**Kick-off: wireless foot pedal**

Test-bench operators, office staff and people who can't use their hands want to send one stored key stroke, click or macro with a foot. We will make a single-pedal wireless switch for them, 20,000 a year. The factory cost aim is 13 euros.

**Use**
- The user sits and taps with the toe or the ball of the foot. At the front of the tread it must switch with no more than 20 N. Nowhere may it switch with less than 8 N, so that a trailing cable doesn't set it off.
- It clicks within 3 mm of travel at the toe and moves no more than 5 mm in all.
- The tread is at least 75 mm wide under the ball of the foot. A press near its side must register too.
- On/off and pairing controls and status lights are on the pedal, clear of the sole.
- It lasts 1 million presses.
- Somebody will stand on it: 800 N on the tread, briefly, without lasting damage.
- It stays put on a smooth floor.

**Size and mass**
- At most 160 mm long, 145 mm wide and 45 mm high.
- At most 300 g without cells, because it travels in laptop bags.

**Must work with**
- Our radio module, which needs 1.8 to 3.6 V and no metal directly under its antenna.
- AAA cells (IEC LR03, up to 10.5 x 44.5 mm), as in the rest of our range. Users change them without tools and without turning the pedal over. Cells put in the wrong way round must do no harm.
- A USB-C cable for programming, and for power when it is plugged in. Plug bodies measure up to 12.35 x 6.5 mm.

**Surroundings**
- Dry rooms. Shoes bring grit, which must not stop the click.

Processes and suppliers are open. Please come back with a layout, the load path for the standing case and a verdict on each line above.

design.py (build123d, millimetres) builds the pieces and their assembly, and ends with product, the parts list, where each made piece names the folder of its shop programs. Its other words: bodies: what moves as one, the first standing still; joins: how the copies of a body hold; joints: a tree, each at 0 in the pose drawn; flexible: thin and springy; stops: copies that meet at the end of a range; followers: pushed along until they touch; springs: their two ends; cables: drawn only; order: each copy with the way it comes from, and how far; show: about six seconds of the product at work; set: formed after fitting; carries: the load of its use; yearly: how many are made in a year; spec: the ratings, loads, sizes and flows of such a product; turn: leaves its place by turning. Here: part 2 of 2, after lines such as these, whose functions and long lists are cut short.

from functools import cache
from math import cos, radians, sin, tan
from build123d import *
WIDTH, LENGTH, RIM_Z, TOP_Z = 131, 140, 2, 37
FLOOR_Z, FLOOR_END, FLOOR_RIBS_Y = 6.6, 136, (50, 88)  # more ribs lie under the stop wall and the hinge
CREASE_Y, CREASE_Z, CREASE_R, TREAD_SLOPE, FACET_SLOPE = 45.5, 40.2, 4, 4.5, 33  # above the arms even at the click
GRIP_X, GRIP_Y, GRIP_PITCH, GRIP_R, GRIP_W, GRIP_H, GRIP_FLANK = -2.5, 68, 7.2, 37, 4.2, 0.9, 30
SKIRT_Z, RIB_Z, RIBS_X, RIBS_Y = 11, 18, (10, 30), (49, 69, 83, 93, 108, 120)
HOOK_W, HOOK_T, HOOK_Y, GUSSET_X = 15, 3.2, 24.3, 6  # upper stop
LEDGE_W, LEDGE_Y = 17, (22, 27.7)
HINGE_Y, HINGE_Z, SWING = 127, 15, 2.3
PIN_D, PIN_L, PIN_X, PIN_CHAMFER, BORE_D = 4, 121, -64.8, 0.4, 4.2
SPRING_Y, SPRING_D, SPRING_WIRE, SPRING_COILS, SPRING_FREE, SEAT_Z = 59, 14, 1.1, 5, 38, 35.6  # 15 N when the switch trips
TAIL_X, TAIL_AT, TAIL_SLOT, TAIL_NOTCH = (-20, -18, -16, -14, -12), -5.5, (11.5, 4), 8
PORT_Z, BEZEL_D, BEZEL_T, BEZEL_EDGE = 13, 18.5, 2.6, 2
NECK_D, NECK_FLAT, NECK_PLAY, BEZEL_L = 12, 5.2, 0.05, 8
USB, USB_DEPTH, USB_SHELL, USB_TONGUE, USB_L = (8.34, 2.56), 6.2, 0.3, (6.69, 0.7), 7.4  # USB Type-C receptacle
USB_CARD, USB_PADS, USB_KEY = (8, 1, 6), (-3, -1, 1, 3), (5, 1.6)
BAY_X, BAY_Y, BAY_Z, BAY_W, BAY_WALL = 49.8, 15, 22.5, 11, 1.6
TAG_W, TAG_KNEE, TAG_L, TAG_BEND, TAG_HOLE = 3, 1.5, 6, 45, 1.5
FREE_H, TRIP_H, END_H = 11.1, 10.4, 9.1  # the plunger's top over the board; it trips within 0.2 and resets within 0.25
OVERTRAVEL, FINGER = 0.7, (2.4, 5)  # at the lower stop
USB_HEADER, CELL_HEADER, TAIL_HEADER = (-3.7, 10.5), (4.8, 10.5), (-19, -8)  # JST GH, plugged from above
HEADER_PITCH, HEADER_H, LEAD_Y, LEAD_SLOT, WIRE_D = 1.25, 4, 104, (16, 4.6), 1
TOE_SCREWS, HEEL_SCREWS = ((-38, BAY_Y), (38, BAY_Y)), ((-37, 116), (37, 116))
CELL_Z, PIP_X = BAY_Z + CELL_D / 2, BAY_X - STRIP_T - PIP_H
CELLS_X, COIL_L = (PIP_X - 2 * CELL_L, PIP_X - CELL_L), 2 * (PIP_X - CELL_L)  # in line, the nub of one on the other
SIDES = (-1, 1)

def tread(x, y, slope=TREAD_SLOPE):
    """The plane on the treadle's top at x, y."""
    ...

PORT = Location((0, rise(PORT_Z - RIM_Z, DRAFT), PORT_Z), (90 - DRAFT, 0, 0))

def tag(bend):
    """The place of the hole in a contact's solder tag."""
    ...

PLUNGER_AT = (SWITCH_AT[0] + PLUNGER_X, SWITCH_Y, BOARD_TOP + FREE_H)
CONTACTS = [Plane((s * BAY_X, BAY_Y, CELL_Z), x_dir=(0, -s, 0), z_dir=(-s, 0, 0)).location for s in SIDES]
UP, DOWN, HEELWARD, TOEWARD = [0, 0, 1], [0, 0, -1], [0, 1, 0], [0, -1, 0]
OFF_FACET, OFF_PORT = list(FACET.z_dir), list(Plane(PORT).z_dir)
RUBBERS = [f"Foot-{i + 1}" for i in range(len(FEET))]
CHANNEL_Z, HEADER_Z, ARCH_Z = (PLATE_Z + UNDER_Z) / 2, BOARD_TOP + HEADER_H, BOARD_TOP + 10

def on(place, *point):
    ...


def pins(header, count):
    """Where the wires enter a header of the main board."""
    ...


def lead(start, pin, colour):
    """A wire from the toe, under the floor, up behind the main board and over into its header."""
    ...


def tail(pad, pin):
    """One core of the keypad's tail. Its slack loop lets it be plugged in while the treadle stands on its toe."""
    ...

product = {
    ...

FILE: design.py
    "bodies": {
        "frame": ["Base-1"],
        "treadle": ["Treadle-1", "Badge-1", "Keypad board-1", "Keypad spacer-1", "Keypad overlay-1", "Key dome-1", "Key dome-2", "Tail clamp-1"],
        "plunger": ["Switch plunger-1"],
    },
    "joins": [
        ["Cover-1", "Base-1", "snap"], ["Port bezel-1", "USB socket-1", "overmould"],
        ["Cell contact-1", "Base-1", "stake"], ["Cell contact-2", "Base-1", "stake"], ["Cell spring-1", "Cell contact-1", "solder"],
        ["Key dome-1", "Keypad overlay-1", "glue"], ["Key dome-2", "Keypad overlay-1", "glue"], ["Tail clamp-1", "Treadle-1", "glue"],
        ["Switch-1", "Main board-1", "solder"], ["Badge-1", "Treadle-1", "glue"], ["Keypad board-1", "Treadle-1", "glue"],
        ["Keypad spacer-1", "Keypad board-1", "glue"], ["Keypad overlay-1", "Keypad spacer-1", "glue"],
        *[[foot, "Bottom plate-1", "glue"] for foot in RUBBERS],
    ],
    "joints": [
        {"name": "press", "type": "hinge", "on": "frame", "moves": "treadle", "at": [0, HINGE_Y, HINGE_Z], "axis": [1, 0, 0], "range": [0, SWING]},
        {"name": "click", "type": "slide", "on": "frame", "moves": "plunger", "at": list(PLUNGER_AT), "axis": DOWN, "range": [0, FREE_H - END_H]},
    ],
    # The hook on its ledge; the ribs on the stop wall
    "stops": [{"joint": "press", "at": at, "between": ["Treadle-1", "Base-1"]} for at in (0, SWING)],
    "followers": [{"joint": "click", "between": ["Switch plunger-1", "Treadle-1"], "toward": -1}],
    "springs": [{"copy": "Return spring-1", "from": ["frame", [0, SPRING_Y, FLOOR_Z]], "to": ["treadle", [0, SPRING_Y, SEAT_Z]]},
                {"copy": "Cell spring-1", "from": ["frame", [-PIP_X, BAY_Y, CELL_Z]], "to": ["frame", [CELLS_X[0], BAY_Y, CELL_Z]]}],
    "cables": [
        # Pin 1 of the cell header is plus: the red lead crosses over the black one in the toe
        *[lead([(on(place * tag(TAG_BEND), 0, 0, 0), [-s, 1, -1]), ([s * TOE_SCREWS[1][0], BAY_Y + 6, PORT_Z], [-s, 0, -0.4]),
                ([s * NECK_D, BAY_Y + 4, z], [-s, 0.2, 0]), ([pin[0], LEDGE_Y[0], z], HEELWARD)], pin, colour)
          for s, place, pin, colour, z in zip(SIDES, CONTACTS, pins(CELL_HEADER, 2)[::-1], ("black", "red"), (CHANNEL_Z, CHANNEL_Z + 2 * WIRE_D))],
        *[lead([(on(PORT, pad, 0, BEZEL_T - USB_L - USB_CARD[2]), HEELWARD), ([pin[0], BAY_Y + 3, FLOOR_Z + 2], [0, 0.5, -1])], pin, colour)
          for pad, pin, colour in zip(USB_PADS, pins(USB_HEADER, 4), ("red", "white", "green", "black"))],
        *[tail(pad, pin) for pad, pin in zip(TAIL_X, pins(TAIL_HEADER, 5))],
    ],
    "order": [
        {"put": ["Base-1"]},
        {"group": "minus", "steps": [{"put": ["Cell contact-1"]}, {"put": ["Cell spring-1"], "from": [1, 0, 0], "travel": 10}]},
        {"put": ["@minus", "Cell contact-2"], "from": UP, "travel": 25},
        {"group": "port", "steps": [{"put": ["USB socket-1"]}, {"put": ["Port bezel-1"], "from": HEELWARD, "travel": 15}]},
        {"put": ["@port"], "from": OFF_PORT, "travel": 15},
        {"put": ["Port clip-1"], "from": list(-Plane(PORT).y_dir), "travel": 25},
        {"group": "electronics", "steps": [{"put": ["Main board-1"]}, {"put": ["Switch-1", "Switch plunger-1"], "from": UP, "travel": 10}]},
        {"put": ["@electronics"], "from": UP, "travel": 35},
        {"put": ["Screw-1", "Screw-2"], "from": UP, "travel": 35},
        {"put": ["Return spring-1"], "from": UP, "travel": 35},
        {"group": "keypad", "steps": [
            {"put": ["Keypad board-1"]},
            *[{"put": layer, "from": OFF_FACET, "travel": 10} for layer in (["Keypad spacer-1"], ["Key dome-1", "Key dome-2"], ["Keypad overlay-1"])]]},
        {"group": "pedal", "steps": [
            {"put": ["Treadle-1"]},
            {"put": ["@keypad", "Badge-1"], "from": UP, "travel": 15},
            {"put": ["Tail clamp-1"], "from": DOWN, "travel": 15}]},
        # The tail is plugged in before the treadle is hooked under its ledge
        {"put": ["@pedal"], "turn": {"at": [0, LEDGE_Y[1] - 1, SKIRT_Z + HOOK_T], "axis": [1, 0, 0], "angle": 8}, "path": [[0, 3.2, 0], [0, 0, 35]]},
        {"put": ["Hinge pin-1"], "from": [-1, 0, 0], "travel": PIN_L + 5},
        {"put": ["Lock pin-1"], "from": DOWN, "travel": 30},
        {"put": ["Bottom plate-1"], "from": DOWN, "travel": 10},
        {"put": [f"Screw-{i}" for i in range(3, 7)], "from": DOWN, "travel": 15},
        {"put": RUBBERS, "from": DOWN, "travel": 10},
        *[{"put": [cell], "from": UP, "travel": 20} for cell in ("Cell-2", "Cell-1")],
        {"put": ["Cover-1"], "from": UP, "travel": 20},
    ],
    "show": [
        {"move": {"press": SWING}, "seconds": 0.6}, {"light": True, "seconds": 0.7},
        {"move": {"press": 0}, "seconds": 0.5}, {"light": False, "seconds": 0.2},
    ] * 3,
    "carries": [{"on": ["Treadle-1"], "newtons": 800}],
    "spec": {"size": [LENGTH, WIDTH, CREASE_Z], "grams": 275, "volts": 3, "watts": 0.006,
             "loads": [{"on": "Treadle-1", "newtons": 800, "way": DOWN, "at": on(tread(0, GRIP_Y).location, 0, 0, 0)}],
             "work": [{"drive": "press", "by": "foot", "out": "click", "travel": FREE_H - TRIP_H + OVERTRAVEL}]},
}
